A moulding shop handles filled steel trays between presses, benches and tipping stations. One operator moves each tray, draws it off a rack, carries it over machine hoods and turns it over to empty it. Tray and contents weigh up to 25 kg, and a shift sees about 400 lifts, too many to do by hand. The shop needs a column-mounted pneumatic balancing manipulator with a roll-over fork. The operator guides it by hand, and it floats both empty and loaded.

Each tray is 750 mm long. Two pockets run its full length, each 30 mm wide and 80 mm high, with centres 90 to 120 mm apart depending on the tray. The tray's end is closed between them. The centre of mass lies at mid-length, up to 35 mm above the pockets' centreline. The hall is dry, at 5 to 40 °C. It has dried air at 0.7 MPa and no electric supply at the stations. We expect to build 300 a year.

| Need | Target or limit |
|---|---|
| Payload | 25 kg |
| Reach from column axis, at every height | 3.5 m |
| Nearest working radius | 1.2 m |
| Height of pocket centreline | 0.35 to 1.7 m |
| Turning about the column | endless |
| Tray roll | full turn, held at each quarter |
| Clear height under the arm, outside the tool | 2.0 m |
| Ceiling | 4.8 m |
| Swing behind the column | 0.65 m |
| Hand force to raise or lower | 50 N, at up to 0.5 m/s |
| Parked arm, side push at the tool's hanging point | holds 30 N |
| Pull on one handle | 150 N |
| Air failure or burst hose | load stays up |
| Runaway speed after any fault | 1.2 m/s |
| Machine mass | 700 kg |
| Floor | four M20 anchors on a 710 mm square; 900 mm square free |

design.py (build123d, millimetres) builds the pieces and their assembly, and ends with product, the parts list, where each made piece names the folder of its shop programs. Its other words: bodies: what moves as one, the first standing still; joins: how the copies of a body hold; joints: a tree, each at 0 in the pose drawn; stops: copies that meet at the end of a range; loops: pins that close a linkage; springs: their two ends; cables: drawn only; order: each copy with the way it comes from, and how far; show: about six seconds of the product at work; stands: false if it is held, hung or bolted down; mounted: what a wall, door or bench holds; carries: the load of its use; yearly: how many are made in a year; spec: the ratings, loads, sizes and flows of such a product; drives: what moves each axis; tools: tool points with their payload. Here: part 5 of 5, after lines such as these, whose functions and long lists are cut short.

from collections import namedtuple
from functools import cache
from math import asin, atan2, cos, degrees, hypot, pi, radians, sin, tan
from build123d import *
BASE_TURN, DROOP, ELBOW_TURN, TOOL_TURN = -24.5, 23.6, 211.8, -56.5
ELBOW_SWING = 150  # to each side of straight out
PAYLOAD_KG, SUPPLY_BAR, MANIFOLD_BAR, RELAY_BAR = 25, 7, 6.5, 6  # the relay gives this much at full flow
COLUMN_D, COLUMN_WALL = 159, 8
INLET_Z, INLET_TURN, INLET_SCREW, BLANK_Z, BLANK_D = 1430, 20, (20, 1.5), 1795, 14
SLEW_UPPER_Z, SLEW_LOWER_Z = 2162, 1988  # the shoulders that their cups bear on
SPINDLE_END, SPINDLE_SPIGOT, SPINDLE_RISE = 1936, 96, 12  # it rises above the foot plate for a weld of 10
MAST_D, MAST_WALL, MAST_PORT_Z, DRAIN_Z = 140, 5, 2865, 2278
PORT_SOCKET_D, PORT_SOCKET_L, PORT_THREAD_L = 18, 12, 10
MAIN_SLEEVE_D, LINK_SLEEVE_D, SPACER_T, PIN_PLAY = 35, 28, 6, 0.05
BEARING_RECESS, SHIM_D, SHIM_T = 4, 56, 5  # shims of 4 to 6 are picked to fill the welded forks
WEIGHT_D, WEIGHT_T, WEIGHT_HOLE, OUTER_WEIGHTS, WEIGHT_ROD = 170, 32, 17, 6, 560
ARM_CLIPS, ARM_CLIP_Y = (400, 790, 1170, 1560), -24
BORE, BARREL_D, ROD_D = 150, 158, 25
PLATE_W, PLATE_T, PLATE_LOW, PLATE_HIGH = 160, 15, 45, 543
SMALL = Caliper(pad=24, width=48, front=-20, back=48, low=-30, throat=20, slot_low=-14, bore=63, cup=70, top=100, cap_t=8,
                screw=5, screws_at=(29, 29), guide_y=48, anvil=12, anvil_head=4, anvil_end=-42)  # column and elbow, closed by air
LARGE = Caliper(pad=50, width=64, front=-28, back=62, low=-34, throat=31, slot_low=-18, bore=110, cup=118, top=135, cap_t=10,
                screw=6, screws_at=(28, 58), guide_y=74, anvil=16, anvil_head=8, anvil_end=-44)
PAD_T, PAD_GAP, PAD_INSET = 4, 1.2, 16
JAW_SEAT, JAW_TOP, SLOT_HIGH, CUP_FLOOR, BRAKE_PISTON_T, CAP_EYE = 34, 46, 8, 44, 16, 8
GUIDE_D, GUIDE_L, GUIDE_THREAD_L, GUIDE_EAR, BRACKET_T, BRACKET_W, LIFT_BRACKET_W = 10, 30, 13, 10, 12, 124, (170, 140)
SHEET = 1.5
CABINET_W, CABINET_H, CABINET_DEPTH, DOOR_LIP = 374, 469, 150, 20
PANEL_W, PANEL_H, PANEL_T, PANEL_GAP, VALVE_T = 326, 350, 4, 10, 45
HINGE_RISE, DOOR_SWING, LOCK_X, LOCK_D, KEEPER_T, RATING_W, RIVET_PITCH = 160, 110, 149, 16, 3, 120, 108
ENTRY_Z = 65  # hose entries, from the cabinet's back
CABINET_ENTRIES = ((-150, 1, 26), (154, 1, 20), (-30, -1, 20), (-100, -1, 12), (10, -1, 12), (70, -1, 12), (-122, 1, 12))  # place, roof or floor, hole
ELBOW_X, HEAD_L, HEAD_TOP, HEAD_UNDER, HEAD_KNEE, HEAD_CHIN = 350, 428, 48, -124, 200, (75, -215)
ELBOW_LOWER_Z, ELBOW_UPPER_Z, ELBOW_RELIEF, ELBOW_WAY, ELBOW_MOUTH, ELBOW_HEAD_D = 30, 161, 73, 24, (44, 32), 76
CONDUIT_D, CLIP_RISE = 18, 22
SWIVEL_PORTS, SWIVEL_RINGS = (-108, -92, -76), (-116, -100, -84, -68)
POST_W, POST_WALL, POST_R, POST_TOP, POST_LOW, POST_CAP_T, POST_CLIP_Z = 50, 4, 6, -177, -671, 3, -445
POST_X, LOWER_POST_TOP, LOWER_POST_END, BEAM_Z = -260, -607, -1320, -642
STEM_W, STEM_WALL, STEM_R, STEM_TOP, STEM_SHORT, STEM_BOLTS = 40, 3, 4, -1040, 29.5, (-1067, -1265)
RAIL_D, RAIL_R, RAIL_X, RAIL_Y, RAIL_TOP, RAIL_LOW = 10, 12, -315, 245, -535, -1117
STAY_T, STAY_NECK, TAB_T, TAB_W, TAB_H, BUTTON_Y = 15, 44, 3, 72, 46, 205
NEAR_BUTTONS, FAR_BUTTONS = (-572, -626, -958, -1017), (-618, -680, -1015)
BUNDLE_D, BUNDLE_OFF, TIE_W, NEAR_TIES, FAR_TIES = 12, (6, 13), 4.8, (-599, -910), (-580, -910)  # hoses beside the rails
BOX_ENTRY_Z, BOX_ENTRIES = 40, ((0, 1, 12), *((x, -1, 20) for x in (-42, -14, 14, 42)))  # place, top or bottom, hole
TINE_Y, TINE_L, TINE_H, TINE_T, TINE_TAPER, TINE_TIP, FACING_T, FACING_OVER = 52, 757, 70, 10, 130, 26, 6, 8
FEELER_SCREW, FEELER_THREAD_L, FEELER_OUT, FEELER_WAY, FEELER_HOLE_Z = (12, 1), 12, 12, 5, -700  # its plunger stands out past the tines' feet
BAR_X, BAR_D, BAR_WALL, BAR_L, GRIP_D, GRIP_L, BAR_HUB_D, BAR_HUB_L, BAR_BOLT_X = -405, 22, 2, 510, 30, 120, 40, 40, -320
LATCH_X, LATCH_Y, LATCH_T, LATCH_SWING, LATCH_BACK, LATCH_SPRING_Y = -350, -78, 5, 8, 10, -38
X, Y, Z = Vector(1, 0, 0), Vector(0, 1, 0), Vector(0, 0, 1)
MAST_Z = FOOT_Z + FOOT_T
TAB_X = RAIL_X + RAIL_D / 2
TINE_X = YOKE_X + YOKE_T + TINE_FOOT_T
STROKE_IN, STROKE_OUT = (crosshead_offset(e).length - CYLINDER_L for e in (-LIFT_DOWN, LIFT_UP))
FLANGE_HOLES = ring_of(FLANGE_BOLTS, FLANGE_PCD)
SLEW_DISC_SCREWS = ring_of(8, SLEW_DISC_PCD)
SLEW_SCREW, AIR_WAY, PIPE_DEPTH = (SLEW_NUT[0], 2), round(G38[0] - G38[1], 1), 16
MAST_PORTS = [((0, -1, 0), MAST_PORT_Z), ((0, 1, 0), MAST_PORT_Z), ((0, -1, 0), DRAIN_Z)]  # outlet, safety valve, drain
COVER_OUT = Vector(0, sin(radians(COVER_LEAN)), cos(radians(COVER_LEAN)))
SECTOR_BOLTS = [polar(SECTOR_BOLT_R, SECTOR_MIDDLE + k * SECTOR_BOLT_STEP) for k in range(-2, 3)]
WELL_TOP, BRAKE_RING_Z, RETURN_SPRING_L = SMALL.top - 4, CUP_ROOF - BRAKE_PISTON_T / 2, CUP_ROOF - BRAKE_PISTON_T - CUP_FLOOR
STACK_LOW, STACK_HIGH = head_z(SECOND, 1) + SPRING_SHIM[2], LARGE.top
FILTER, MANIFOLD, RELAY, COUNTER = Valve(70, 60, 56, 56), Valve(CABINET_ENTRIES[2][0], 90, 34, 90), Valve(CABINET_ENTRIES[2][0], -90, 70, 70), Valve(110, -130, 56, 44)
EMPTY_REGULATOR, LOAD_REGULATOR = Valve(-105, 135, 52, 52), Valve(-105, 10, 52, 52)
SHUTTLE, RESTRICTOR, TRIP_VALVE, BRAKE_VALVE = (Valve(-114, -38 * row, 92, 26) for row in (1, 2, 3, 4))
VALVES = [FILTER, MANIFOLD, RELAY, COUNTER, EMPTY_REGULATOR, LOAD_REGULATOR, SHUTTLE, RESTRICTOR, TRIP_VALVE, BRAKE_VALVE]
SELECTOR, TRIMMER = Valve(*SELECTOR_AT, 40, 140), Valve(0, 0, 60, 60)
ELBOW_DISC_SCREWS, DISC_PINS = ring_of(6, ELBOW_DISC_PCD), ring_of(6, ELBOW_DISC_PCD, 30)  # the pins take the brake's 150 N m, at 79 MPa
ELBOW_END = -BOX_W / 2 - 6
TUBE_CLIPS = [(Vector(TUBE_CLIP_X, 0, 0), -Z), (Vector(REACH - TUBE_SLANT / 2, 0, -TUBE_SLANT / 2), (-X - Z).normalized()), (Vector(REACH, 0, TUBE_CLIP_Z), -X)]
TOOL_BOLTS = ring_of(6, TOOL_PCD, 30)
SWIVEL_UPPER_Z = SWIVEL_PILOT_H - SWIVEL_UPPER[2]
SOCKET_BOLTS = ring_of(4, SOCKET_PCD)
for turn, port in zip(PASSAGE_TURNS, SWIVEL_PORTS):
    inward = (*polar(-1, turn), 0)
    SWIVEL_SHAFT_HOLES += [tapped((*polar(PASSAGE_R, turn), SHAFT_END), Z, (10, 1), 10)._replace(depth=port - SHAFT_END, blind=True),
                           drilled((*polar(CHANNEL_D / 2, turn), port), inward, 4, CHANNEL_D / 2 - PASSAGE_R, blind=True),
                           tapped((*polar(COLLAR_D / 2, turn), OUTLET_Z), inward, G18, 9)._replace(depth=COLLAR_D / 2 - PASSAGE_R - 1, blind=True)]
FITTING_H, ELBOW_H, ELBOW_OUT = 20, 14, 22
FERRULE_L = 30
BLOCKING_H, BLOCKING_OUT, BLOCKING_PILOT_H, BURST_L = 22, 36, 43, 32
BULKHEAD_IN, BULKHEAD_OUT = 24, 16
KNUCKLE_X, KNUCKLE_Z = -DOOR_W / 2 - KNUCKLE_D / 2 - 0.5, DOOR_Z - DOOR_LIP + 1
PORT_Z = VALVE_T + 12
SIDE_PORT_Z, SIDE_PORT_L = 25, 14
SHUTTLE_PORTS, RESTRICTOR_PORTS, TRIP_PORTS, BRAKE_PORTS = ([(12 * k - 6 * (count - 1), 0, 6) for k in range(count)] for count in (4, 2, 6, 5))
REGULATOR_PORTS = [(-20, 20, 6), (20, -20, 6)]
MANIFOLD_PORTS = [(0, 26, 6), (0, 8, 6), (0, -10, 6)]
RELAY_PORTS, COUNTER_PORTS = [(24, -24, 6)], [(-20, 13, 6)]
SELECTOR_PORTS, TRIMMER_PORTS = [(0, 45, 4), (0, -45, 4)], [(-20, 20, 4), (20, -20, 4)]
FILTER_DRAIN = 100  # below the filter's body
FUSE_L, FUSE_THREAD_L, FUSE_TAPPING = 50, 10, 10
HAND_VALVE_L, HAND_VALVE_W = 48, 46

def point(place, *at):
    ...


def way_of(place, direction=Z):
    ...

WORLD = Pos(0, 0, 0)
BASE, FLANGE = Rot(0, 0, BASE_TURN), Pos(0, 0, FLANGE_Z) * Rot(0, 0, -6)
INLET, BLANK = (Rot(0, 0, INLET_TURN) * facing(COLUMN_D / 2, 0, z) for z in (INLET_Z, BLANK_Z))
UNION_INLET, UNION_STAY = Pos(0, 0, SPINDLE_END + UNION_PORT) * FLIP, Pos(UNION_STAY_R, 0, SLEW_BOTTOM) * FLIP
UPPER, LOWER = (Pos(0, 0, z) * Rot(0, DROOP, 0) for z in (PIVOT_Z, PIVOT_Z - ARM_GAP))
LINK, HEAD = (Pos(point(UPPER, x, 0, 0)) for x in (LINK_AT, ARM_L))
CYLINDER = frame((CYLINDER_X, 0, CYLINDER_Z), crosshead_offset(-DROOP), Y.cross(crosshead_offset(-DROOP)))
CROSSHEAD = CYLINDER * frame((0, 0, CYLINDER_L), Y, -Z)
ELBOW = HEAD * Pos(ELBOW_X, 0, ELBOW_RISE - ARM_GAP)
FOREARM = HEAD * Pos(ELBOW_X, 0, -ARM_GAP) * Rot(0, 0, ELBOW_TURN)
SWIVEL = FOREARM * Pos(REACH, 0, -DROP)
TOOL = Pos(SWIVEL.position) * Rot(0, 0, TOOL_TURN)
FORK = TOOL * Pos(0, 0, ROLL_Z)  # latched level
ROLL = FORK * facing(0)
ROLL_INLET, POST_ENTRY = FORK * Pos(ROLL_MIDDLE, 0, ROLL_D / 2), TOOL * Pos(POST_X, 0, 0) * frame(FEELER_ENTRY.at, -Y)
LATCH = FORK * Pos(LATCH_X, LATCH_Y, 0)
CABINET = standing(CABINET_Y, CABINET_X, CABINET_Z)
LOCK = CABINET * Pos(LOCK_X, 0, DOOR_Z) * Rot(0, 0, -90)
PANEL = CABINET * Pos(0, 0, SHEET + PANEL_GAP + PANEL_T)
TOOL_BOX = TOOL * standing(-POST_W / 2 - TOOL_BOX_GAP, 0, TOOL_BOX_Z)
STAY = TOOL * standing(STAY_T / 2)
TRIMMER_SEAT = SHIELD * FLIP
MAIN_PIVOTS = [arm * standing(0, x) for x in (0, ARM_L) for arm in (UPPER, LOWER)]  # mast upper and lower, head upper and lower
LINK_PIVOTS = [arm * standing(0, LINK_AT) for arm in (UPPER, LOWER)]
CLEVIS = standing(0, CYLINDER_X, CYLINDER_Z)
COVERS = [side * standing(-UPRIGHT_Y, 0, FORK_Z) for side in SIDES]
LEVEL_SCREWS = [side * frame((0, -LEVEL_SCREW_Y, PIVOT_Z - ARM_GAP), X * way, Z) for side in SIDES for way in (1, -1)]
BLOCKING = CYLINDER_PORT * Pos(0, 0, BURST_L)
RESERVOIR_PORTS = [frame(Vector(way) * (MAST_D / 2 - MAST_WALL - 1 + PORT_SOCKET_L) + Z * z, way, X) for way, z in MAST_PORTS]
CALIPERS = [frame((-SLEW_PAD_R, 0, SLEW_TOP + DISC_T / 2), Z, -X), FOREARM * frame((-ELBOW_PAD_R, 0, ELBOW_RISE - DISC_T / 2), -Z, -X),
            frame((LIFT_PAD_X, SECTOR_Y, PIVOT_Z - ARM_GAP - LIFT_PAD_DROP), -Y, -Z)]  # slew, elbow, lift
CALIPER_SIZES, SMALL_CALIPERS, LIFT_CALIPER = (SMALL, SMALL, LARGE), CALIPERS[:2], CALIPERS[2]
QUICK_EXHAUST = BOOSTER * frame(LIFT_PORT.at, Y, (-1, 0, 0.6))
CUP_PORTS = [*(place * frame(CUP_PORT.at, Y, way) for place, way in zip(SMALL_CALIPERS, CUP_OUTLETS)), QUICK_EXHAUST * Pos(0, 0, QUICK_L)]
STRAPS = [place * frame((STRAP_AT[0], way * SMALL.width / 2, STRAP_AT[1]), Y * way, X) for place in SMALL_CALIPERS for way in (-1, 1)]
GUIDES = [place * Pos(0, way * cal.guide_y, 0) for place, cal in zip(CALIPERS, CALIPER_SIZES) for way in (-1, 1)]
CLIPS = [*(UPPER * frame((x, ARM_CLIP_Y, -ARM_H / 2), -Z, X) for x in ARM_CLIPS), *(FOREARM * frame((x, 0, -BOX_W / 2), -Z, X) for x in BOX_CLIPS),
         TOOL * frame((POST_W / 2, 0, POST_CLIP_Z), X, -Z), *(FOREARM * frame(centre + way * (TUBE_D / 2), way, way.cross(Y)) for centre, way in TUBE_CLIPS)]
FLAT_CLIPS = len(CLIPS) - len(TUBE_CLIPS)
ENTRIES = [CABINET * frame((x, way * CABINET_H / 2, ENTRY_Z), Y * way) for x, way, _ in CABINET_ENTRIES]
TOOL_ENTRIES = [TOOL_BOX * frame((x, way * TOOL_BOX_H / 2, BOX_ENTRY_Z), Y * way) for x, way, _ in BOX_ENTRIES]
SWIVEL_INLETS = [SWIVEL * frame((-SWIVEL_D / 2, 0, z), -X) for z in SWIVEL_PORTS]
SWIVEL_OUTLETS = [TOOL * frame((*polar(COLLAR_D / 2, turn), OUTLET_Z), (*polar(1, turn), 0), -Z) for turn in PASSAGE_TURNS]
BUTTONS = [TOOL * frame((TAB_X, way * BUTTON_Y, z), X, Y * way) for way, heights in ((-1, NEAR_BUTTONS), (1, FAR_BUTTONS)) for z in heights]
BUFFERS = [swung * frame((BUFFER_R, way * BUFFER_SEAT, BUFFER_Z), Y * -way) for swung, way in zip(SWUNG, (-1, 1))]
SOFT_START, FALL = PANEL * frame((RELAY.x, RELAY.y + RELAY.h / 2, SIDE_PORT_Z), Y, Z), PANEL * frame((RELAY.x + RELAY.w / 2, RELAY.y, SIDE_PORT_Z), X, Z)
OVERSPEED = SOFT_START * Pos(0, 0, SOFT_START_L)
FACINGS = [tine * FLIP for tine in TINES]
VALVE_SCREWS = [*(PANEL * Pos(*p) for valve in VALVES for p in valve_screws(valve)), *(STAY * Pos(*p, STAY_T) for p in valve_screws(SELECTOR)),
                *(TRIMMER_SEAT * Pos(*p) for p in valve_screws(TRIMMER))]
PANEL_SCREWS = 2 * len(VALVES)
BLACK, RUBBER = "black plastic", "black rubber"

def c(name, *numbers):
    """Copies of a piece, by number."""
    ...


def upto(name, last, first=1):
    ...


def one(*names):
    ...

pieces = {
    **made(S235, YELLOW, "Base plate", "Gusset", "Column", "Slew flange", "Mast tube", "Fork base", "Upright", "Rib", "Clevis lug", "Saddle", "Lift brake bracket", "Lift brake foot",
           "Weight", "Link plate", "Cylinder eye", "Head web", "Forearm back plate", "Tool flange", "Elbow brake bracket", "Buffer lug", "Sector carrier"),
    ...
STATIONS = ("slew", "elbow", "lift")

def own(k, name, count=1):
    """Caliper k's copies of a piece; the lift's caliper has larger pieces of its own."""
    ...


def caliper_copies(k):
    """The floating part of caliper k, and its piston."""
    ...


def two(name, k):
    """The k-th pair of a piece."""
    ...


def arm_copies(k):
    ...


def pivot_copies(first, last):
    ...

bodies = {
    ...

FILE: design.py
    "lower arm": one("Lower arm", "Brake sector", "Sector carrier") + upto("Sector bolt", len(SECTOR_BOLTS)) + arm_copies(2),
    "link": [copy for name in ("Link plate", "Link distance tube", "Link pin", "Link bush") for copy in upto(name, 2)]
    + [copy for name in ("Link inner ring", "Link spacer", "Small pin washer", "Small pin screw") for copy in upto(name, 4)],
    "cylinder": one("Barrel", "Cylinder eye", "Eye bush", "Bottom plate", "Cylinder base", "Base ring", "Cylinder head", "Rod bush", "Wiper", "Top plate", "Stop guard", "Blocking valve", "Vent silencer")
    + one("Burst valve", "Base buffer") + upto("Base pin", 2) + upto("Tie rod", 4) + upto("Tie nut", 8) + two("Lock washer", 1) + upto("Guard screw", 2),
    "rod": one("Piston rod", "Piston", "Piston seal", "Guide band", "Rod nut", "Crosshead", "Stop rod", "Stop buffer", "Stop washer", "Stop nut")
    + upto("Stop locknut", 2) + c("Pin washer", 9) + c("Pin screw", 9),
    "head": one("Head floor", "Head deck", "Head web", "Elbow housing", "Elbow upper cup", "Elbow lower cup", "Elbow seal", "Elbow disc", "Dust cap", "Cap ring")
    + [copy for name in ("Cheek", "Buffer lug", "Elbow buffer", "Head pin", "Head distance tube") for copy in upto(name, 2)] + upto("Elbow disc screw", 6) + upto("Disc pin", len(DISC_PINS)) + pivot_copies(5, 8),
    "forearm": one("Forearm box", "Elbow spindle", "Elbow upper cone", "Elbow lower cone", "Elbow nut", "Forearm back plate", "Forearm end plate", "Forearm tube", "Tool flange",
                   "Elbow brake bracket", "Swivel housing", "Swivel upper outer ring", "Swivel lower outer ring")
    + c("Conduit clip", 5, 6) + upto("Tube clip", 3) + c("Clip screw", 5, 6, 8, 9, 10) + upto("Swivel bolt", 6) + upto("Swivel bolt nut", 6) + upto("Hose fitting", 3) + two("Guide screw", 2) + two("Guide spring", 2),
    "tool": one("Upper post", "Swivel shaft", "Swivel upper inner ring", "Swivel lower inner ring", "Swivel nut", "Post socket", "Beam", "Lower post",
                "Handle stay", "Handle frame", "Regulator shield", "Trimming regulator", "Selector valve", "Tool box", "Logic block", "Tool gauge", "Tool box lid", "Stem", "Roll housing", "Index disc")
    + one("Post grommet", "Feeler fitting") + upto("Roll seal", 2)
    + [copy for name in ("Post cap", "Tube plug", "Valve rail", "Box spacer", "Box screw", "Lid screw", "Stem bush", "Stem bolt", "Stem nut", "Roll outer ring") for copy in upto(name, 2)]
    + [copy for name in ("Button tab", "Push button", "Hand valve") for copy in upto(name, len(BUTTONS))] + upto("Swivel ring", 4) + upto("Port plug", 3) + upto("Hose elbow", 6, 4)
    + upto("Grommet", 6, 3) + c("Small grommet", 5) + upto("Cable tie", 4) + upto("Valve screw", len(VALVE_SCREWS), PANEL_SCREWS + 1) + upto("Socket bolt", 4) + upto("Index screw", 4) + c("Conduit clip", 7) + c("Clip screw", 7),
    "fork": one("Yoke", "Roll shaft", "Load feeler", "Handlebar hub", "Hub bolt", "Hub nut", "Stirrup", "Handlebar", "Latch stop", "Latch pin", "Latch spring", "Spring pilot")
    + [copy for name in ("Roll inner ring", "Tine foot", "Tine", "Tine facing", "Grip", "Latch lug") for copy in upto(name, 2)]
    + [copy for name in ("Yoke screw", "Tine washer", "Tine bolt") for copy in upto(name, 4)] + upto("Facing screw", 8),
    "latch": one("Latch lever"),
    **{f"{station} {part}": copies for k, station in enumerate(STATIONS, 1) for part, copies in zip(("caliper", "piston"), caliper_copies(k))},
}


# ------------------------------------------------------------------ joins; the welds are MIG fillets unless said otherwise
# The piston and every screw in a tapped hole that has no locknut get thread locker; pipe threads get sealant.
def joined(how, host, *copies):
    return [[copy, host, how] for copy in copies]


joins = [
    *joined("weld", "Base plate-1", "Column-1", *upto("Gusset", 4)), *joined("weld", "Column-1", "Slew flange-1", *upto("Gusset", 4)),  # the flange: a bevel weld, capped by a fillet of 3
    *joined("weld", "Slew housing-1", "Slew flange-2"),
    *joined("press", "Slew housing-1", *one("Slew upper cup", "Slew lower cup", "Slew upper seal", "Slew lower seal")),
    *joined("snap", "Column-1", "Blanking plug-1"),
    *joined("weld", "Foot plate-1", "Slew spindle-1", "Mast tube-1", *upto("Clevis lug", 2)), *joined("weld", "Mast tube-1", "Fork base-1", *upto("Saddle", 2), *upto("Port socket", len(MAST_PORTS))),
    *joined("weld", "Lift brake foot-1", "Lift brake bracket-1"), *joined("weld", "Fork base-1", *upto("Upright", 2)), *(join for k in (1, 2) for join in joined("weld", f"Upright-{k}", *two("Rib", k))),
    *(join for k, arm in enumerate(one("Upper arm", "Lower arm"), 1) for join in joined("weld", arm, f"Mast hub-{k}", f"Head hub-{k}", f"Link boss-{k}")),
    *joined("weld", "Mast hub-1", *upto("Tail plate", 2)), *joined("weld", "Upper arm-1", *upto("Tail plate", 2)), *joined("weld", "Mast hub-2", "Sector carrier-1"),
    *(join for k, hub in enumerate(upto("Mast hub", 2) + upto("Head hub", 2), 1) for join in joined("press", hub, *two("Main outer ring", k))),
    *(join for k in (1, 2) for join in joined("press", f"Link boss-{k}", *two("Link outer ring", k)) + joined("press", f"Link plate-{k}", f"Link bush-{k}")),
    *joined("weld", "Bottom plate-1", "Cylinder eye-1"), *joined("press", "Cylinder eye-1", "Eye bush-1"), *joined("press", "Cylinder head-1", "Rod bush-1", "Wiper-1"),
    *joined("press", "Bottom plate-1", *upto("Base pin", 2)), *joined("press", "Stop rod-1", "Stop buffer-1"),
    *([lining, host, "glue"] for k in (1, 2, 3) for lining, host in zip(own(k, "Lining", 2), own(k, "Caliper piston") + own(k, "Caliper anvil"))),
    *joined("weld", "Cabinet-1", "Keeper-1"),  # spot welded
    *joined("press", "Cabinet-1", *upto("Clinch nut", 2)), *joined("snap", "Cabinet-1", "Conduit grommet-1", *upto("Grommet", 2), *upto("Small grommet", 4)),
    *joined("snap", "Tool box-1", *upto("Grommet", 6, 3), "Small grommet-5"), *joined("snap", "Lower post-1", "Post grommet-1"),
    *(join for k in (1, 2) for join in joined("tie", f"Valve rail-{k}", *two("Cable tie", k))),
    *(join for cheek in upto("Cheek", 2) for join in joined("weld", cheek, *one("Head floor", "Head deck", "Head web"))), *joined("weld", "Elbow housing-1", "Head floor-1", "Head deck-1"),
    *joined("press", "Elbow housing-1", *one("Elbow upper cup", "Elbow lower cup", "Elbow seal", "Cap ring")), *joined("press", "Dust cap-1", "Cap ring-1"),
    *joined("press", "Elbow housing-1", *upto("Disc pin", len(DISC_PINS))), *joined("weld", "Head web-1", *upto("Buffer lug", 2)), *joined("weld", "Buffer lug-1", "Buffer lug-2"),
    *joined("weld", "Forearm box-1", *one("Elbow spindle", "Forearm back plate", "Forearm end plate")), *joined("weld", "Forearm back plate-1", "Elbow brake bracket-1"),
    *joined("weld", "Forearm tube-1", "Forearm end plate-1", "Tool flange-1"),
    *joined("press", "Swivel housing-1", "Swivel upper outer ring-1", "Swivel lower outer ring-1"),
    *joined("weld", "Upper post-1", "Post socket-1", "Beam-1", "Post cap-1"), *joined("weld", "Lower post-1", "Beam-1", "Post cap-2", "Handle stay-1"),
    *joined("weld", "Handle frame-1", "Handle stay-1", *upto("Valve rail", 2)), *joined("press", "Handle frame-1", *upto("Tube plug", 2)),
    *joined("weld", "Valve rail-1", "Regulator shield-1", *upto("Button tab", len(NEAR_BUTTONS))), *joined("weld", "Valve rail-2", *upto("Button tab", len(BUTTONS), len(NEAR_BUTTONS) + 1)),
    *joined("weld", "Roll housing-1", "Stem-1"), *joined("press", "Roll housing-1", *upto("Roll seal", 2), *upto("Roll outer ring", 2)), *joined("press", "Roll shaft-1", *upto("Roll inner ring", 2)),
    *(join for k in (1, 2) for join in joined("weld", f"Tine foot-{k}", f"Tine-{k}")),  # on both sides: a roll-over's 115 N m make 20 MPa in the throats
    *joined("weld", "Stirrup-1", "Handlebar hub-1", "Handlebar-1", *upto("Latch lug", 2)), *joined("press", "Handlebar-1", "Spring pilot-1", *upto("Grip", 2)),
    *joined("press", "Latch lug-2", "Latch stop-1", "Latch pin-1"), *joined("press", "Latch lug-1", "Latch stop-1"),
]


# ------------------------------------------------------------------ joints
def joint(name, kind, on, moves, place, axis=Z, **more):
    return {"name": name, "type": kind, "on": on, "moves": moves, "at": place.position, "axis": way_of(place, axis), **more}


STROKE_RANGE = [round(STROKE_IN, 1), round(STROKE_OUT, 1)]
ELBOW_RANGE = [round(360 - ELBOW_TURN + way * ELBOW_SWING, 1) for way in (-1, 1)]
CALIPER_HOSTS, CALIPER_SEATS = ("mast", "forearm", "mast"), one("Foot plate", "Elbow brake bracket", "Lift brake bracket")
CALIPER_DISCS = one("Slew disc", "Elbow disc", "Brake sector")

joints = [
    joint("slew", "hinge", "column", "mast", Pos(0, 0, SLEW_UPPER_Z), holds_by="hand"),  # pushed by hand, and parked by its air caliper
    joint("cylinder", "hinge", "mast", "cylinder", CLEVIS),
    joint("stroke", "slide", "cylinder", "rod", CYLINDER * Pos(0, 0, PLATE_HIGH), range=STROKE_RANGE),
    joint("lift", "hinge", "mast", "upper arm", MAIN_PIVOTS[0]),  # it follows the stroke, and floats on the air under the piston
    joint("lower arm", "hinge", "mast", "lower arm", MAIN_PIVOTS[1]),
    joint("head", "hinge", "upper arm", "head", MAIN_PIVOTS[2]),
    joint("link", "hinge", "upper arm", "link", LINK_PIVOTS[0]),
    joint("elbow", "hinge", "head", "forearm", ELBOW * Pos(0, 0, ELBOW_LOWER_Z), range=ELBOW_RANGE, holds_by="hand"),  # pushed by hand, and parked by its air caliper
    joint("swivel", "hinge", "forearm", "tool", TOOL * Pos(0, 0, SWIVEL_UPPER_Z), holds_by="hand"),
    joint("latch", "hinge", "fork", "latch", LATCH, -Z, range=[0, LATCH_SWING], holds_by="hand"),
    joint("roll", "hinge", "tool", "fork", ROLL * Pos(0, 0, POST_X), after={"latch": LATCH_SWING}, holds_by=["Latch lever-1", "Index disc-1"]),
    joint("door", "hinge", "mast", "door", CABINET * Pos(KNUCKLE_X, HINGE_RISE, KNUCKLE_Z), -Y, range=[0, DOOR_SWING], holds_by="hand"),
    joint("lock", "hinge", "door", "lock", LOCK, range=[0, 90], holds_by=["Lock housing-1", "Lock cylinder-1"]),  # by the detent inside the bought lock
]
stops = [
    {"joint": "stroke", "at": STROKE_RANGE[0], "between": ["Piston-1", "Base buffer-1"]}, {"joint": "stroke", "at": STROKE_RANGE[1], "between": ["Stop buffer-1", "Top plate-1"]},
    *({"joint": "elbow", "at": end, "between": ["Forearm box-1", buffer]} for end, buffer in zip(ELBOW_RANGE, upto("Elbow buffer", 2))),
    {"joint": "door", "at": 0, "between": ["Door-1", "Cabinet-1"]},
    {"joint": "latch", "at": 0, "between": ["Latch lever-1", "Index disc-1"]}, {"joint": "latch", "at": LATCH_SWING, "between": ["Latch lever-1", "Latch stop-1"]},
]
springs = [{"copy": "Latch spring-1", "from": ["fork", point(FORK, BAR_X + BAR_D / 2, LATCH_Y + LATCH_SPRING_Y, 0)], "to": ["latch", point(LATCH, -LATCH_BACK, LATCH_SPRING_Y, 0)]}]
for k, (station, place, cal, host, seat, disc) in enumerate(zip(STATIONS, CALIPERS, CALIPER_SIZES, CALIPER_HOSTS, CALIPER_SEATS, CALIPER_DISCS), 1):
    # Air, or at the lift the springs, push the piston's lining onto the disc, and the jaw floats back until its own lining bears too. The float is listed as coming first
    jaw, piston, (moving, fixed) = f"{station} caliper", f"{station} piston", own(k, "Lining", 2)
    joints += [joint(f"{station} float", "slide", host, jaw, place * Pos(0, cal.guide_y, JAW_TOP), range=[0, PAD_GAP], holds_by="load"),
               joint(f"{station} brake", "slide", jaw, piston, place * Pos(0, 0, JAW_SEAT), -Z, range=[0, 2 * PAD_GAP], after={f"{station} float": PAD_GAP}, holds_by="load")]
    if cal == SMALL:
        opened, spring, seats = own(k, "Caliper piston") + own(k, "Caliper cup"), f"Return spring-{k}", (CUP_FLOOR, CUP_FLOOR + RETURN_SPRING_L)
    else:
        opened, spring, seats = one("Booster piston", "Lift caliper cap"), "Lift brake spring-1", (STACK_HIGH, STACK_LOW)
    stops += [{"joint": f"{station} float", "at": 0, "between": [*own(k, "Caliper jaw"), seat]}, {"joint": f"{station} float", "at": PAD_GAP, "between": [fixed, disc]},
              {"joint": f"{station} brake", "at": 0, "between": opened}, {"joint": f"{station} brake", "at": 2 * PAD_GAP, "between": [moving, disc]}]
    springs += [{"copy": spring, "from": [jaw, point(place, 0, 0, seats[0])], "to": [piston, point(place, 0, 0, seats[1])]}]
    springs += [{"copy": copy, "from": [host, point(guide, 0, 0, JAW_SEAT + GUIDE_L)], "to": [jaw, point(guide, 0, 0, JAW_TOP)]} for copy, guide in zip(two("Guide spring", k), GUIDES[2 * k - 2:])]

loops = [{"between": between, "at": place.position, "axis": Y} for between, place in
         ((["head", "lower arm"], MAIN_PIVOTS[3]), (["link", "lower arm"], LINK_PIVOTS[1]), (["rod", "link"], CROSSHEAD))]
THRUST, PEAK_THRUST = (round(pi / 4 * BORE ** 2 * bar / 10, -2) for bar in (RELAY_BAR, MANIFOLD_BAR))  # 10.6 and 11.5 kN; arms, tool and payload ask 9.5 kN, or 5.4 bar

# ------------------------------------------------------------------ hoses
# There is no electric supply. Dried shop air at 7 bar, 6.5 at the manifold; a full lift takes 27 Nl, at up to 610 Nl/min:
#   inlet check valve > 12 mm hose > rotary union > slew spindle > standpipe > mast tube (reservoir, safety valve, automatic drain) > 12 mm > filter regulator > manifold
#   manifold > overspeed valve > soft-start valve > relay > 12 mm > blocking valve > burst valve > underside of the piston; the relay vents through the fall valve and the cabinet's floor
#   manifold > empty regulator (floats the bare tool) > shuttle valve > pilot restrictor > relay's pilot; the load's 0.95 bar, 4.4 Nl at most, come and go in 2 s
#   manifold > conduit > swivel > logic block > a supply line to the selector and to each button, and a signal line back: load, release (two hands), stop and run
#   logic block > orifice at 0.5 bar > lower post > stem > roll housing > roll shaft > load feeler, which bleeds until a load lies home between the tines; a cut line reads as no load
#   logic block > trimming regulator (floats the load) > logic block > swivel > conduit > load regulator (caps it at the rated load) > shuttle valve, cycle counter
#   the run signal: logic block > swivel > conduit > trip valve > pilots of soft-start valve, blocking valve and brake valve; the overspeed valve's tapping holds the trip valve open
#   manifold > brake valve > with the run signal: quick exhaust valve > lift caliper, which it opens; without: slew caliper, and conduit > elbow caliper, which it closes
# At run the soft-start valve fills the cylinder at 500 Nl/min, well under the fuses' 840, and the brakes let go 3 s later, when the arm floats.
# The load button works only while the feeler is pressed. Release acts only while both hands hold it, and latches when the fork is drawn off a load that has been set down.
# Without the run signal the blocking valve shuts the cylinder both ways and all three calipers close; the lift's needs no air to stay closed. The signal is lost when:
#   a stop button is pressed; it stays off until run is pressed
#   the supply sinks to 5.7 bar, while it still carries the rated load
#   the feeler comes free and release isn't held: the load has slid 12 mm, and still lies on the tines
#   the overspeed valve shuts, because the tool rises faster than 0.85 m/s or the cylinder's hose is open
#   the fall valve shuts, because the tool sinks faster than 0.7 m/s, and its tapping throws the trip valve
# The burst valve shuts the cylinder's port by itself if the hose behind it fails.
def station(body, place, at, heading):
    return [body, point(place, *at), way_of(place, Vector(heading).normalized())]


def hose(d, *through, finish=RUBBER):
    return {"d": d, "finish": finish, "through": list(through)}


def in_clips(body, first, last):
    return [station(body, clip, (0, 0, CLIP_RISE), X) for clip in CLIPS[first:last]]


def port(valve, ports, k):
    return Vector(valve.x + ports[k][0], valve.y + ports[k][1], PORT_Z)


def tapping(place):
    """The tapping of a valve in line, as a port on the valve panel."""
    return point(PANEL.inverse() * place, PORT_Z - SIDE_PORT_Z, 0, FUSE_TAPPING)


def jumper(d, a, b):
    """A hose that arches between two ports on the valve panel."""
    run = b - a
    r = min(run.length / 2, 4.5 * d + 12)
    crown = [a + run.normalized() * r, b - run.normalized() * r] if run.length > 2 * r + 10 else [(a + b) / 2]
    return hose(d, station("mast", PANEL, a, Z), *(station("mast", PANEL, p + Z * r, run) for p in crown), station("mast", PANEL, b, -Z), finish="#2c5aa0 plastic")


def leaving(a, toward, r=30):
    """Out of a port on the valve panel, and over into a direction."""
    return [station("mast", PANEL, a, Z), station("mast", PANEL, a + Z * r + Vector(toward).normalized() * r, toward)]


def elbow_end(body, place, way=-1):
    return station(body, place, (ELBOW_OUT, 0, ELBOW_H), X * way)


def through(body, entry, way, x=0, y=0):
    return station(body, entry, (x, y, 0), Z * way)


CONDUIT_END = Vector(CABINET_ENTRIES[0][0], CABINET_H / 2 - 25, ENTRY_Z - SHEET - PANEL_GAP - PANEL_T)
ARCH_R, ARCH_Z = 55, 6
conduit = hose(
    CONDUIT_D, station("mast", PANEL, CONDUIT_END, Y), through("mast", ENTRIES[0], 1), station("mast", WORLD, (-185, -185, 2910), (-0.5, 0.5, 1)),
    station("mast", WORLD, (-255, -70, 3060), (0, 0.8, 1)), station("mast", WORLD, (-190, 5, 3200), (0.8, 0.15, 0.8)), station("mast", WORLD, (-30, 0, 3305), (1, 0, 0.3)),
    station("upper arm", UPPER, (215, ARM_CLIP_Y / 2, -80), (1, -0.1, 0.2)), *in_clips("upper arm", 0, 4),
    station("head", HEAD, (10, ARM_CLIP_Y / 2, -95), (1, 0.1, -0.1)), station("head", HEAD, (140, 0, -84), (1, 0, 0.4)), station("head", HEAD, (ELBOW_X - 2 * ARCH_R, 0, ARCH_Z), (0.1, 0, 1)),
    station("head", HEAD, (ELBOW_X - ARCH_R, 0, ARCH_Z + ARCH_R), X), station("head", HEAD, (ELBOW_X, 0, ARCH_Z), -Z), station("forearm", FOREARM, (0, 0, ELBOW_END + 32), -Z),
    station("forearm", FOREARM, (ARCH_R, 0, ELBOW_END + 32 - ARCH_R), X), *in_clips("forearm", 4, 5), station("forearm", FOREARM, (440, 0, -76), X), *in_clips("forearm", 5, 6),
    station("forearm", FOREARM, (1080, 0, -76), X), *in_clips("forearm", 7, 10), station("forearm", SWIVEL, (-100, 0, 50), (-0.5, 0, -1)))

cables = [
    conduit,
    # inlet to union, inside the column
    hose(12, station("column", INLET, (0, 0, -BULKHEAD_IN), -Z), station("column", WORLD, (0, 0, INLET_Z + COLUMN_D / 2 - BULKHEAD_IN), Z), station("column", UNION_INLET, (0, 0, FITTING_H), -Z)),
    # the drain's dip hose, down to the reservoir's floor beside the spindle
    hose(4, station("mast", RESERVOIR_PORTS[2], (0, 0, -PORT_THREAD_L), -Z), station("mast", WORLD, (14, -48, DRAIN_Z - 14), (1, 0.2, -1)), station("mast", WORLD, (28, -54, MAST_Z + 2), -Z)),
    # reservoir to filter, and the filter's drain
    hose(12, station("mast", RESERVOIR_PORTS[0], (ELBOW_OUT + FERRULE_L, 0, ELBOW_H), X), station("mast", WORLD, (118, -140, 2872), (0.7, -1, 0)),
         through("mast", ENTRIES[1], -1), station("mast", ENTRIES[1], (0, 0, -60), -Z),
         station("mast", PANEL, (CABINET_ENTRIES[1][0], FILTER.y + 44, SIDE_PORT_Z), -Y), station("mast", PANEL, (FILTER.x + FILTER.w / 2 + SIDE_PORT_L - 2, FILTER.y, SIDE_PORT_Z), -X)),
    hose(6, station("mast", PANEL, (FILTER.x, FILTER.y - FILTER.h / 2 - FILTER_DRAIN, VALVE_T / 2), -Y), through("mast", ENTRIES[5], 1), station("mast", ENTRIES[5], (0, 0, 10), Z)),
    # filter to manifold, relay to cylinder, and the trip valve to the blocking valve's pilot
    hose(12, *(station("mast", PANEL, (x, FILTER.y, SIDE_PORT_Z), -X) for x in (FILTER.x - FILTER.w / 2 - SIDE_PORT_L, MANIFOLD.x + MANIFOLD.w / 2 + SIDE_PORT_L))),
    hose(12, station("mast", PANEL, (RELAY.x, RELAY.y - RELAY.h / 2 - SIDE_PORT_L, SIDE_PORT_Z), -Y), through("mast", ENTRIES[2], 1),
         station("mast", WORLD, (65, -185, 2215), (1, 0.3, 0)), station("cylinder", BLOCKING, (BLOCKING_OUT + FERRULE_L, 0, BLOCKING_H), -X)),
    hose(6, *leaving(port(TRIP_VALVE, TRIP_PORTS, 2), (1, -0.4, 0), 30), station("mast", PANEL, (CABINET_ENTRIES[4][0], -190, PORT_Z + 5), (0, -1, -0.3)), through("mast", ENTRIES[4], 1),
         station("mast", WORLD, (75, -210, 2236), (1, 0.1, 0)), station("cylinder", BLOCKING, (ELBOW_OUT, 0, BLOCKING_PILOT_H), -X)),
    # pilot lines
    jumper(6, port(MANIFOLD, MANIFOLD_PORTS, 1), port(EMPTY_REGULATOR, REGULATOR_PORTS, 1)), jumper(6, port(EMPTY_REGULATOR, REGULATOR_PORTS, 0), port(SHUTTLE, SHUTTLE_PORTS, 0)),
    jumper(6, port(LOAD_REGULATOR, REGULATOR_PORTS, 1), port(SHUTTLE, SHUTTLE_PORTS, 1)), jumper(6, port(SHUTTLE, SHUTTLE_PORTS, 3), port(COUNTER, COUNTER_PORTS, 0)),
    jumper(6, port(SHUTTLE, SHUTTLE_PORTS, 2), port(RESTRICTOR, RESTRICTOR_PORTS, 0)), jumper(6, port(RESTRICTOR, RESTRICTOR_PORTS, 1), port(RELAY, RELAY_PORTS, 0)),
    jumper(6, port(MANIFOLD, MANIFOLD_PORTS, 2), port(BRAKE_VALVE, BRAKE_PORTS, 4)), jumper(6, port(TRIP_VALVE, TRIP_PORTS, 1), port(BRAKE_VALVE, BRAKE_PORTS, 2)),
    *(jumper(6, tapping(place), port(TRIP_VALVE, TRIP_PORTS, k)) for k, place in enumerate((OVERSPEED, SOFT_START, FALL), 3)),
    # into the conduit: the tool's supply, the load signal, the run signal and the elbow's brake air
    hose(6, *leaving(port(MANIFOLD, MANIFOLD_PORTS, 0), (-1, 0.5, 0)), station("mast", PANEL, CONDUIT_END + X * 5, Y)),
    *(hose(6, *leaving(start, Y, rise), station("mast", PANEL, (CONDUIT_END.X + dx, 120, PORT_Z + rise), Y), station("mast", PANEL, CONDUIT_END + X * dx, Y))
      for start, rise, dx in ((port(LOAD_REGULATOR, REGULATOR_PORTS, 0), 26, 2), (port(TRIP_VALVE, TRIP_PORTS, 0), 48, -5), (port(BRAKE_VALVE, BRAKE_PORTS, 0), 55, -2))),
    # brakes: slew and lift from the cabinet, elbow from the conduit
    hose(6, *leaving(port(BRAKE_VALVE, BRAKE_PORTS, 3), -Y, 22), through("mast", ENTRIES[3], 1), station("mast", WORLD, (-95, -150, 2280), (0.3, 1, 0)),
         station("mast", WORLD, (-92, -80, 2290), Y), elbow_end("slew caliper", CUP_PORTS[0])),
    hose(6, *leaving(port(BRAKE_VALVE, BRAKE_PORTS, 1), Y, 62), station("mast", PANEL, (CABINET_ENTRIES[6][0], 120, PORT_Z + 62), Y), through("mast", ENTRIES[6], 1),
         station("mast", WORLD, (-128, -150, 2915), (0.1, 1, 1.2)), elbow_end("lift caliper", CUP_PORTS[2])),
    hose(6, station("forearm", FOREARM, (62, 10, -80), (-1, 0.8, 0)), station("forearm", FOREARM, (-30, 48, -78), (-1, 0.1, 0.2)), elbow_end("elbow caliper", CUP_PORTS[1])),
    # conduit to swivel
    *(hose(6, station("forearm", SWIVEL, (-100, y, 50), (-0.5, 0, -1)), station("forearm", SWIVEL, (-126, y, z + 62), -Z), station("forearm", inlet, (0, 0, FITTING_H), -Z))
      for inlet, z, y in zip(SWIVEL_INLETS, SWIVEL_PORTS, (-5, 5, 0))),
    # swivel to tool box
    *(hose(6, elbow_end("tool", outlet, 1), station("tool", TOOL, (POST_W / 2 + CLIP_RISE, y, -330), -Z), station("tool", TOOL, (POST_W / 2 + CLIP_RISE, y, POST_CLIP_Z), -Z),
           station("tool", TOOL, (45 + y, -40, -530), -Y), through("tool", TOOL_ENTRIES[4], -1, y), station("tool", TOOL_BOX, (BOX_ENTRIES[4][0] + y, -63, BOX_ENTRY_Z), Y))
      for outlet, y in zip(SWIVEL_OUTLETS, (3.2, -3.2))),
    hose(6, elbow_end("tool", SWIVEL_OUTLETS[2], 1), station("tool", TOOL, (-58, -36, -270), -Z), station("tool", TOOL, (-37, -36, -291), X),
         *(station("tool", TOOL, (-16, -36, z), Z) for z in (-270, -234)), station("tool", TOOL, (-8, -61, -208), (0.3, -1, 0)), through("tool", TOOL_ENTRIES[0], -1), station("tool", TOOL_BOX, (0, 63, BOX_ENTRY_Z), -Y)),
]


def from_tool_box(entry):
    return [station("tool", TOOL_BOX, (BOX_ENTRIES[entry][0], -63, BOX_ENTRY_Z), -Y), through("tool", TOOL_ENTRIES[entry], 1)]


for entry, way, heights, ties, sag in ((1, -1, NEAR_BUTTONS, NEAR_TIES, -680), (2, 1, FAR_BUTTONS, FAR_TIES, -720)):
    # A bundle hangs from the tool box, climbs to the handle frame and is tied down a rail; two lines leave it for each button.
    x, rail = BOX_ENTRIES[entry][0], (RAIL_X + BUNDLE_OFF[0], way * (RAIL_Y + BUNDLE_OFF[1]))
    cables += [hose(BUNDLE_D, *from_tool_box(entry), station("tool", TOOL, (x - 12, -75, sag + 70), (-0.2, 0.1, -1)),
                    station("tool", TOOL, (x - 75, -56, sag), -X), station("tool", TOOL, (-190, -44, -610), (-0.6, 0.1, 1)), station("tool", TOOL, (-265, way * 12 - 20, -560), (-1, way * 0.5, 0.4)),
                    station("tool", TOOL, (-315, way * 75, -492), (-0.5, way, 0.4)), station("tool", TOOL, (-325, way * 190, -484), (0.2, way, 0)),
                    *(station("tool", TOOL, (*rail, z), -Z) for z in (-548, *ties, heights[-1] + 30)))]
    cables += [hose(4, station("tool", TOOL, (*rail, z + up + 40), -Z), station("tool", TOOL, (TAB_X + 18, rail[1] + way * 6, z + up + 6), (1, 0, -0.6)),
                    station("tool", TOOL, (TAB_X + TAB_T + 30, way * (BUTTON_Y + HAND_VALVE_W / 2 + 10), z + up), Y * -way)) for z in heights for up in (10, -10)]

# A third bundle holds a line to the trimming regulator and one to the selector, a line back from each, and the feeler's line, which runs down inside the post.
bundle_end = station("tool", TOOL, (-275, -98, -580), -X)
selector_out, selector_in = (station("tool", STAY, (SELECTOR.x + x, SELECTOR.y + y, STAY_T + PORT_Z), -Z) for x, y, _ in SELECTOR_PORTS)
trimmer_out, trimmer_in = (station("tool", TRIMMER_SEAT, (x, y, PORT_Z), -Z) for x, y, _ in TRIMMER_PORTS)
cables += [hose(BUNDLE_D, *from_tool_box(3), station("tool", TOOL, (2, -98, -565), (-0.3, -0.1, -1)), station("tool", TOOL, (-70, -102, -630), -X), bundle_end),
           hose(4, bundle_end, station("tool", TOOL, (-350, -135, -640), (-0.5, -0.4, -1)), station("tool", TOOL, (-392, -177, -726), -Z), trimmer_in),
           hose(4, bundle_end, station("tool", TOOL, (-356, -128, -650), (-0.5, -0.4, -1)), station("tool", TOOL, (-404, -195, -765), (0, -0.5, -1)), trimmer_out),
           hose(4, bundle_end, station("tool", TOOL, (-335, -98, -612), (-1, 0.1, -0.6)), selector_in),
           hose(4, bundle_end, station("tool", TOOL, (-335, -96, -556), (-1, 0.1, 0.3)), selector_out),
           hose(4, bundle_end, station("tool", TOOL, (-300, -92, -625), (0.2, 0.2, -1)), *(station("tool", POST_ENTRY, (0, 0, z), -Z) for z in (12, -POST_WALL - 2)),
                *(station("tool", TOOL, (POST_X, y, z), -Z) for y, z in ((-5, FEELER_HOLE_Z - 14), (-11, STEM_TOP), (-11, STEM_BOLTS[1]))), station("tool", ROLL_INLET, (0, 0, FITTING_H), -Z))]


# ------------------------------------------------------------------ order of assembly
def put(copies, way=Z, travel=60, place=WORLD, **more):
    return {"put": [copies] if isinstance(copies, str) else list(copies), "from": way_of(place, way), "travel": travel, **more}


def route(copies, place, *moves):
    return {"put": [copies] if isinstance(copies, str) else list(copies), "path": [way_of(place, move) for move in moves]}


def first(copy):
    return {"put": [copy]}


def group(name, *steps):
    return {"group": name, "steps": list(steps)}


def outward(copies, places, travel):
    """Each copy comes along its own place's z."""
    return [put(copy, Z, travel, place) for copy, place in zip(copies, places)]


def round_about(copies, place, centres, rise):
    """Each copy comes in from the side to a bolt circle, and then along its hole."""
    return [route(copy, place, Z * rise, Vector(centre).normalized() * 160) for copy, centre in zip(copies, centres)]


def from_both_sides(name, k, travel):
    return [put(copy, Y * way, travel) for copy, way in zip(two(name, k), (-1, 1))]


def bearings_in(kind, k, tube, length):
    """The far bearing, the distance tube and the near bearing go into a hub."""
    rings = [c(f"{kind} outer ring", n) + c(f"{kind} inner ring", n) for n in (2 * k - 1, 2 * k)]
    return [put(rings[1], Y, 40), put(tube, -Y, length), put(rings[0], -Y, 40)]


def arm_steps(k, arm, place, *welded):
    return [first(arm), put(f"Mast hub-{k}", -X, 120, place), put(f"Head hub-{k}", X, 120, place), put(f"Link boss-{k}", -Y, 220), *welded,
            *bearings_in("Main", k, f"Mast distance tube-{k}", 220), *bearings_in("Main", k + 2, f"Head distance tube-{k}", 150),
            *bearings_in("Link", k, f"Link distance tube-{k}", 190)]


def mast_spacers(k):
    """With the arm in the fork, a spacer comes down beside each end of its hub, and goes into the mouth."""
    return [route(copy, WORLD, Y * way * (BEARING_RECESS + 0.5), Z * 80, X * -200) for copy, way in zip(two("Pivot spacer", k), (-1, 1))]


def link_spacers(k):
    """The far link plate slides out along its trunnion to let the far spacer in."""
    near, far = two("Link spacer", k)
    return [put(near, -Y, 20), route(far, WORLD, Y * (BEARING_RECESS + 1), X * 100) | {"aside": {copy: Y * 2 * SPACER_T for copy in ("Link plate-2", "Link bush-2")}}]


def caliper_steps(k):
    place, (moving, fixed) = CALIPERS[k - 1], own(k, "Lining", 2)
    piston = [first(*own(k, "Caliper piston")), put(own(k, "Caliper ring"), Z, 20, place), put(moving, -Z, 20, place)]
    if CALIPER_SIZES[k - 1] == SMALL:
        aside = []
        inside = [put(own(k, "Return spring"), Z, 30, place), put(f"@brake piston {k}", Z, 90, place), put(own(k, "Caliper cup"), Z, 60, place),
                  *outward(two("Jaw strap", k), STRAPS[2 * k - 2:], 20), *(put(two("Strap screw", n), Z, 20, STRAPS[n - 1]) for n in (2 * k - 1, 2 * k))]
    else:
        piston += [put("Lift stem ring-1", -Z, 60, place)]
        aside = [group("booster piston", first("Booster piston-1"), put("Lift caliper ring-2", Z, 40, place), put(upto("Booster ring", 2), -Z, 40, place))]
        inside = [put(copy, Z, 90, place) for copy in ("Lift caliper cup-1", f"@brake piston {k}", "Booster cup-1", "@booster piston", "Spring shim-1", "Lift brake spring-1")]
    return [group(f"anvil {k}", first(*own(k, "Caliper anvil")), put(fixed, Z, 20, place)), group(f"brake piston {k}", *piston), *aside,
            group(f"caliper {k}", first(*own(k, "Caliper jaw")), put(f"@anvil {k}", Z, 110, place), put(own(k, "Anvil nut"), -Z, 30, place), *inside,
                  put(own(k, "Caliper cap"), Z, 20, place), put(own(k, "Caliper screw", 4), Z, 120, place))]


def caliper_fixing(k):
    place, valve = CALIPERS[k - 1], [put("Quick exhaust valve-1", Z, 25, QUICK_EXHAUST)] if CALIPER_SIZES[k - 1] == LARGE else []
    return [put(two("Guide spring", k), Z, 110, place), put(two("Guide screw", k), Z, 120, place), *valve, put(f"Hose elbow-{k}", Z, 25, CUP_PORTS[k - 1])]


def clips_on(*numbers):
    clips = upto("Conduit clip", FLAT_CLIPS) + upto("Tube clip", len(TUBE_CLIPS))
    return [step for k in numbers for step in (put(clips[k - 1], Z, 40, CLIPS[k - 1]), put(f"Clip screw-{k}", Z, 45, CLIPS[k - 1]))]


def pinned(k, pin, length):
    return [put(pin, Y, length), route(two("Pivot shim", k), WORLD, Z * 50, X * -200), *from_both_sides("Pin washer", k, 40), *from_both_sides("Pin screw", k, 50)]


order = [
    first("Base plate-1"), put("Column-1"), *(put(f"Gusset-{k}", Z, 2100) for k in (1, 2, 3, 4)), put("Slew flange-1"), put("Blanking plug-1", Z, 30, BLANK),
    *(step for k in (1, 2, 3) for step in caliper_steps(k)),
    group("slew housing", first("Slew housing-1"), put("Slew flange-2", -Z, 140), put(one("Slew upper cup", "Slew upper cone")), put("Slew upper seal-1"), put("Slew disc-1"),
          put(upto("Slew disc screw", len(SLEW_DISC_SCREWS)), Z, 30), put("Slew lower cup-1", -Z)),
    group("mast", first("Foot plate-1"), put("Slew spindle-1", -Z), put("Standpipe-1", Z, 30), put(upto("Clevis lug", 2)), put("Mast tube-1", Z, 170), put("Fork base-1"), put(upto("Saddle", 2), -Y, 150),
          *outward(upto("Port socket", len(MAST_PORTS)), RESERVOIR_PORTS, 20), put(upto("Upright", 2)), put(two("Rib", 1), -Y), put(two("Rib", 2), Y),
          *outward(one("Outlet elbow", "Safety valve", "Drain cock"), RESERVOIR_PORTS, 40),
          put("@slew housing", -Z, 330), put("Slew lower cone-1", -Z), put("Slew spacer-1", -Z), put("Slew lower seal-1", -Z), put("Slew nut-1", -Z),
          put(one("Union rotor", "Union stator"), -Z, 40), put("Union spacer-1", -Z, 30), put("Union stay-1", -Z, 30), put("Union screw-1", -Z, 100), put("Union fitting-1", -Z, 30)),
    put("@mast", Z, 300),  # the hose hangs from the union, and a wire draws its end out of the inlet's hole
    *(step for copies, rise in ((upto("Flange washer", 6), 10), (upto("Flange bolt", 6), 62)) for step in round_about(copies, FLANGE, FLANGE_HOLES, rise)),
    *(step for copies in (upto("Flange washer", 12, 7), upto("Flange nut", 6)) for step in round_about(copies, FLANGE, FLANGE_HOLES, -25)),
    put("Inlet bulkhead-1", Z, 40, INLET), put("Inlet check valve-1", Z, 30, INLET),
    put("@caliper 1", X, 150, CALIPERS[0]), *caliper_fixing(1),
    group("lift brake", first("Lift brake foot-1"), put("Lift brake bracket-1"), put("@caliper 3", Z, 120), *caliper_fixing(3)),
    put("@lift brake", -X, 250), put(upto("Brake foot washer", 2), Z, 20), put(upto("Brake foot bolt", 2), Z, 40),
    # cylinder
    group("piston", first("Piston rod-1"), put("Piston-1", -Z, 40, CYLINDER), put("Piston seal-1", -Z, 30, CYLINDER), {"put": ["Guide band-1"], "in_place": "wound"}),
    group("cylinder head", first("Cylinder head-1"), put("Rod bush-1", Z, 60, CYLINDER), put("Wiper-1", Z, 30, CYLINDER), put("Vent silencer-1", -Y, 30)),
    group("cylinder base", first("Cylinder base-1"), put("Base ring-1", Z, 30, CYLINDER), put("Base buffer-1", Z, 30, CYLINDER), put("Burst valve-1", -Y, 30), put("Blocking valve-1", -Y, 30)),
    group("far link", first("Link plate-2"), put("Link bush-2", Y, 30)), group("near link", first("Link plate-1"), put("Link bush-1", -Y, 30)),
    group("crosshead", first("Crosshead-1"), put("@far link", Y, 90), put("Stop rod-1", -Z, 60, CYLINDER), put("Stop locknut-2", Z, 30, CYLINDER)),
    group("cylinder", first("Bottom plate-1"), put("Cylinder eye-1", -Z, 40, CYLINDER), put("Eye bush-1", -Y, 40), put(upto("Base pin", 2), Z, 30, CYLINDER),
          put("@cylinder base", Z, 40, CYLINDER), put("Barrel-1", Z, 70, CYLINDER),
          put("@piston", Z, 440, CYLINDER), put("@cylinder head", Z, 200, CYLINDER), put("Top plate-1", Z, 160, CYLINDER), put(upto("Tie rod", 4), Z, 560, CYLINDER),
          put(upto("Tie nut", 4), Z, 30, CYLINDER), put(upto("Tie nut", 8, 5), -Z, 30, CYLINDER), put("Rod nut-1", Z, 60, CYLINDER), put("@crosshead", Z, 360, CYLINDER),
          *(route(copy, CYLINDER, Z * -120, Y * 80) for copy in one("Stop buffer", "Stop washer", "Stop nut", "Stop locknut")),
          put("Stop guard-1", Y, 80), put(two("Lock washer", 1), Y, 20), put(upto("Guard screw", 2), Y, 30)),
    put("@cylinder", X, 200), put("Clevis pin-1", -Y, 120), *from_both_sides("Small pin washer", 3, 60), *from_both_sides("Small pin screw", 3, 60),
    # arms
    group("lower arm", *arm_steps(2, "Lower arm-1", LOWER, put("Sector carrier-1", Y, 70)), put("Brake sector-1", -Z, 60, LOWER), put(upto("Sector bolt", len(SECTOR_BOLTS)), Y, 25)),
    group("upper arm", *arm_steps(1, "Upper arm-1", UPPER, put(upto("Tail plate", 2), -X, 250, UPPER)), *clips_on(1, 2, 3, 4)),
    put("@lower arm", Z, 550), *mast_spacers(2), put("Levelling block-1", -Y), put("Levelling block-2", Y), *pinned(2, "Levelling pin-1", 330),
    put("@upper arm", Z, 250), *mast_spacers(1), *pinned(1, "Mast pin-1", 300),
    *link_spacers(1), *link_spacers(2), put(upto("Link pin", 2), -Y, 230), put("@near link", -Y, 40), put("Pin washer-9", -Y, 30), put("Pin screw-9", -Y, 40),
    *(step for k in (1, 2) for name in ("Small pin washer", "Small pin screw") for step in from_both_sides(name, k, 30)),
    # head and forearm
    group("forearm", first("Forearm box-1"), put("Elbow spindle-1", -Z, 330), put("Forearm back plate-1", -X, 30, FOREARM), put("Forearm end plate-1", X, 30, FOREARM),
          put("Elbow brake bracket-1", -X, 40, FOREARM), put("Forearm tube-1", X, 50, FOREARM), put("Tool flange-1", -Z), *clips_on(5, 6, 8, 9, 10)),
    group("dust cap", first("Dust cap-1"), put("Cap ring-1", -Z, 20)),
    group("head", first("Elbow housing-1"), put("Head floor-1", -Z, 90), put("Head deck-1", Z, 60), put("Cheek-2", Y), put("Head web-1", -Y, 160), put("Cheek-1", -Y),
          put("Buffer lug-1", -Z), put("Buffer lug-2", -Z), *outward(upto("Elbow buffer", 2), BUFFERS, 40),
          put(one("Elbow lower cup", "Elbow lower cone"), -Z), put("Elbow seal-1", -Z), put("Elbow disc-1", -Z, 140), put(upto("Elbow disc screw", 6), -Z, 30),
          put(upto("Disc pin", len(DISC_PINS)), -Z, 25), put("Elbow upper cup-1", Z, 110),
          put("@forearm", -Z, 400), put("Elbow upper cone-1", Z, 110), put("Elbow nut-1", Z, 90), put("@dust cap", Z, 90), put("@caliper 2", X, 120, CALIPERS[1]), *caliper_fixing(2)),
    *from_both_sides("Pivot spacer", 3, 20), *from_both_sides("Pivot spacer", 4, 20), put("@head", X, 300), *pinned(3, "Head pin-1", 200), *pinned(4, "Head pin-2", 200),
    # swivel and tool
    group("swivel shaft", first("Swivel shaft-1"), put(upto("Port plug", 3), -Z, 20), put(upto("Swivel ring", 4), Z, 150), *outward(upto("Hose elbow", 6, 4), SWIVEL_OUTLETS, 25)),
    group("swivel", first("Swivel housing-1"), put(one("Swivel lower outer ring", "Swivel lower inner ring"), -Z, 30), put(one("Swivel upper outer ring", "Swivel upper inner ring"), Z, 30),
          put("@swivel shaft", -Z, 180), put("Swivel nut-1", Z, 30), put(upto("Hose fitting", 3), -X, 50, SWIVEL)),
    put("@swivel", -Z, 40), *round_about(upto("Swivel bolt", 6), SWIVEL, TOOL_BOLTS, 50), put(upto("Swivel bolt nut", 6), -Z, 25),
    group("tool box", first("Tool box-1"), *outward(c("Small grommet", 5) + upto("Grommet", 6, 3), TOOL_ENTRIES, 20)),
    group("logic block", first("Logic block-1"), put("Tool gauge-1", Z, 40, TOOL_BOX)),
    group("tool", first("Upper post-1"), put("Post socket-1"), put("Post cap-1", -Z), put("Beam-1", -X, 40, TOOL), put("Lower post-1", -X, 40, TOOL), put("Post cap-2"),
          put("Handle stay-1", -X, 40, TOOL), put("Handle frame-1", Z, 700), put(upto("Valve rail", 2), X, 60, TOOL), put(upto("Button tab", len(BUTTONS)), X, 40, TOOL), put("Regulator shield-1", X, 40, TOOL),
          put(upto("Tube plug", 2), -Z, 30), put(upto("Push button", len(BUTTONS)), -X, 80, TOOL), put(upto("Hand valve", len(BUTTONS)), X, 40, TOOL),
          put("Selector valve-1", Z, 80, STAY), put(two("Valve screw", len(VALVES) + 1), Z, 60, STAY), put("Trimming regulator-1", -X, 100, TOOL), put(two("Valve screw", len(VALVES) + 2), -X, 70, TOOL),
          put("Post grommet-1", Z, 20, POST_ENTRY), *clips_on(7), {"put": upto("Cable tie", 4), "in_place": "tied"}),
    put("@tool", -Z, 60), *round_about(upto("Socket bolt", 4), TOOL, [(x, -y) for x, y in SOCKET_BOLTS], -30),
    put(upto("Box spacer", 2), Z, 30, TOOL_BOX), put("@tool box", Z, 40, TOOL_BOX), put("@logic block", Z, 100, TOOL_BOX), put(upto("Box screw", 2), Z, 120, TOOL_BOX), put("Tool box lid-1", Z, 50, TOOL_BOX),
    put("Lid screw-1", X, 20, TOOL), put("Lid screw-2", -X, 20, TOOL),
    # fork
    *(group(f"tine {k}", first(f"Tine foot-{k}"), put(f"Tine-{k}", X, 30, FORK), put(f"Tine facing-{k}", Z, 30, FACINGS[k - 1]), put(upto("Facing screw", 4 * k, 4 * k - 3), Z, 30, FACINGS[k - 1])) for k in (1, 2)),
    group("roll shaft", first("Roll shaft-1"), put(one("Roll outer ring", "Roll inner ring"), -X, 120, FORK)),
    group("handlebar", first("Stirrup-1"), put("Handlebar hub-1", X, 30, FORK), put("Handlebar-1", -Y, 340, FORK), put(upto("Latch lug", 2), -Y, 40, FORK), put("Latch stop-1", Z, 30),
          put("Grip-1", -Y, 130, FORK), put("Grip-2", Y, 130, FORK), put("Spring pilot-1", X, 40, FORK), put("Latch spring-1", X, 50, FORK), put("Latch lever-1", X, 80, FORK), put("Latch pin-1", Z, 30)),
    group("fork", first("Roll housing-1"), put("Stem-1"), put("Feeler fitting-1", Z, 300), put("Roll seal-1", X, 30, FORK), put("Roll seal-2", -X, 30, FORK),
          # a split collar behind the shaft's flange bears on the front outer ring, and a sleeve on both rear rings, so that no ball takes the press's force
          put("@roll shaft", X, 140, FORK), put(c("Roll outer ring", 2) + c("Roll inner ring", 2), -X, 60, FORK), put("Index disc-1", -X, 50, FORK), put(upto("Index screw", 4), -X, 30, FORK),
          put("Yoke-1", X, 30, FORK), put(upto("Yoke screw", 4), X, 30, FORK), put("Load feeler-1", X, 30, FORK),
          put("@tine 1", X, 30, FORK), put("@tine 2", X, 30, FORK), put(upto("Tine washer", 4), -X, 20, FORK), put(upto("Tine bolt", 4), -X, 40, FORK),
          put("@handlebar", -X, 70, FORK), put("Hub bolt-1", Z, 70), put("Hub nut-1", -Z, 50)),
    put("@fork", -Z, 320),  # the feeler's hose stands up in the stem, and a wire draws its end out of the post's grommet

    put(upto("Stem bush", 2), -X, 55, TOOL), put(upto("Stem bolt", 2), -X, 75, TOOL), put(upto("Stem nut", 2), X, 30, TOOL),
    # weights, levelling screws, covers and cabinet
    put("Weight-1", Z, 200), put("Weight-2", Z, 200), put("Weight rod-1", -Y, 360),
    *(step for k in range(2, OUTER_WEIGHTS + 2) for step in from_both_sides("Weight", k, 270)), *from_both_sides("Weight washer", 1, 70), *from_both_sides("Weight nut", 1, 70),
    *(step for k, place in enumerate(LEVEL_SCREWS, 1) for step in (put(f"Levelling nut-{k}", Z, 50, place), put(f"Levelling screw-{k}", Z, 70, place))),
    *(step for k in (1, 2) for step in (put(f"Fork cover-{k}", Z, 80, COVERS[k - 1]),
                                         *(put(upto(name, 4 * k, 4 * k - 3), COVER_OUT, 25, COVERS[k - 1]) for name in ("Cover washer", "Cover screw")))),
    group("relay", first("Manifold-1"), put("Overspeed valve-1", -Z, 20), put("Soft-start valve-1", -Z, 20), put("Relay-1", -Z, 20), put("Fall valve-1", X, 20)),
    group("valve panel", first("Valve panel-1"), put("@relay", -Y, 40), put(one("Filter regulator", "Cycle counter", "Shuttle valve", "Pilot restrictor", "Trip valve", "Brake valve") + upto("Pilot regulator", 2), -Y, 40),
          put(upto("Valve screw", PANEL_SCREWS), -Y, 90)),
    group("cabinet", first("Cabinet-1"), put("Keeper-1", -Y), put(upto("Clinch nut", 2), X, 20), *outward(one("Conduit grommet") + upto("Grommet", 2) + upto("Small grommet", 4), ENTRIES, 20)),
    put("@cabinet", -Y, 80), put(upto("Panel spacer", 4), -Y, 170), put("@valve panel", -Y, 170), put(upto("Cabinet screw", 4), -Y, 180),
    group("door", first("Door-1"), put("Rating plate-1", -Y, 20), put(upto("Rivet", 4), -Y, 20), *(put(c("Frame leaf", k) + c("Door leaf", k), -X, 50) for k in (1, 2)),
          put(two("Lock washer", 2), Y, 60), put(upto("Door screw", 2), Y, 60), put(one("Lock housing", "Lock cylinder", "Lock key"), -Y, 30), put("Lock ring nut-1", Y, 40), put("Lock cam-1", Y, 40), put("Cam screw-1", Y, 40)),
    put("@door", -Y, 70), put(upto("Hinge screw", 2), -X, 30),
]

LOAD_POINT = point(FORK, TINE_X + TINE_L / 2, 0, TINE_H / 2)
product = {
    "name": "Column-mounted pneumatic balancing manipulator with roll-over fork",
    "yearly": 300,
    "pieces": pieces, "bodies": bodies, "joins": joins, "joints": joints, "stops": stops, "loops": loops, "springs": springs, "cables": cables, "order": order,
    "drives": [{"joint": "stroke", "by": ["Barrel-1", "Piston-1"], "rated": THRUST, "peak": PEAK_THRUST, "speed": 90,
                "brake": True}],  # the blocking valve holds the arms' weight, and the lift caliper the payload that comes or goes
    "tools": [{"on": "Tine-1", "at": LOAD_POINT, "payload_kg": PAYLOAD_KG}],
    "carries": [{"on": ["Tine-1", "Tine-2"], "newtons": round(PAYLOAD_KG * 9.81)}],
    "stands": False, "mounted": ["Base plate-1"],  # on four M20 floor anchors
    "show": [{"move": {"elbow": 70, "stroke": 60, "swivel": -35}, "seconds": 1.5}, {"move": {"stroke": 195, "slew": 35, "elbow": 158, "swivel": -80}, "seconds": 2},
             {"move": {"latch": LATCH_SWING}, "seconds": 0.2}, {"move": {"roll": 180}, "seconds": 1}, {"move": {"latch": 0}, "seconds": 0.2},
             {"move": {"stroke": 25, "slew": -25, "elbow": 85, "swivel": 30}, "seconds": 2}],
    "spec": {"grams": 480000,
             "loads": [{"in": "Barrel-1", "bar": SUPPLY_BAR}, {"in": "Mast tube-1", "bar": SUPPLY_BAR}],
             "flows": [{"of": "air", "bar": SUPPLY_BAR, "in": [0, 0, SPINDLE_END + PIPE_DEPTH + 10], "out": point(RESERVOIR_PORTS[0], 0, 0, -PORT_SOCKET_L - 4), "bore": 6}]},
}
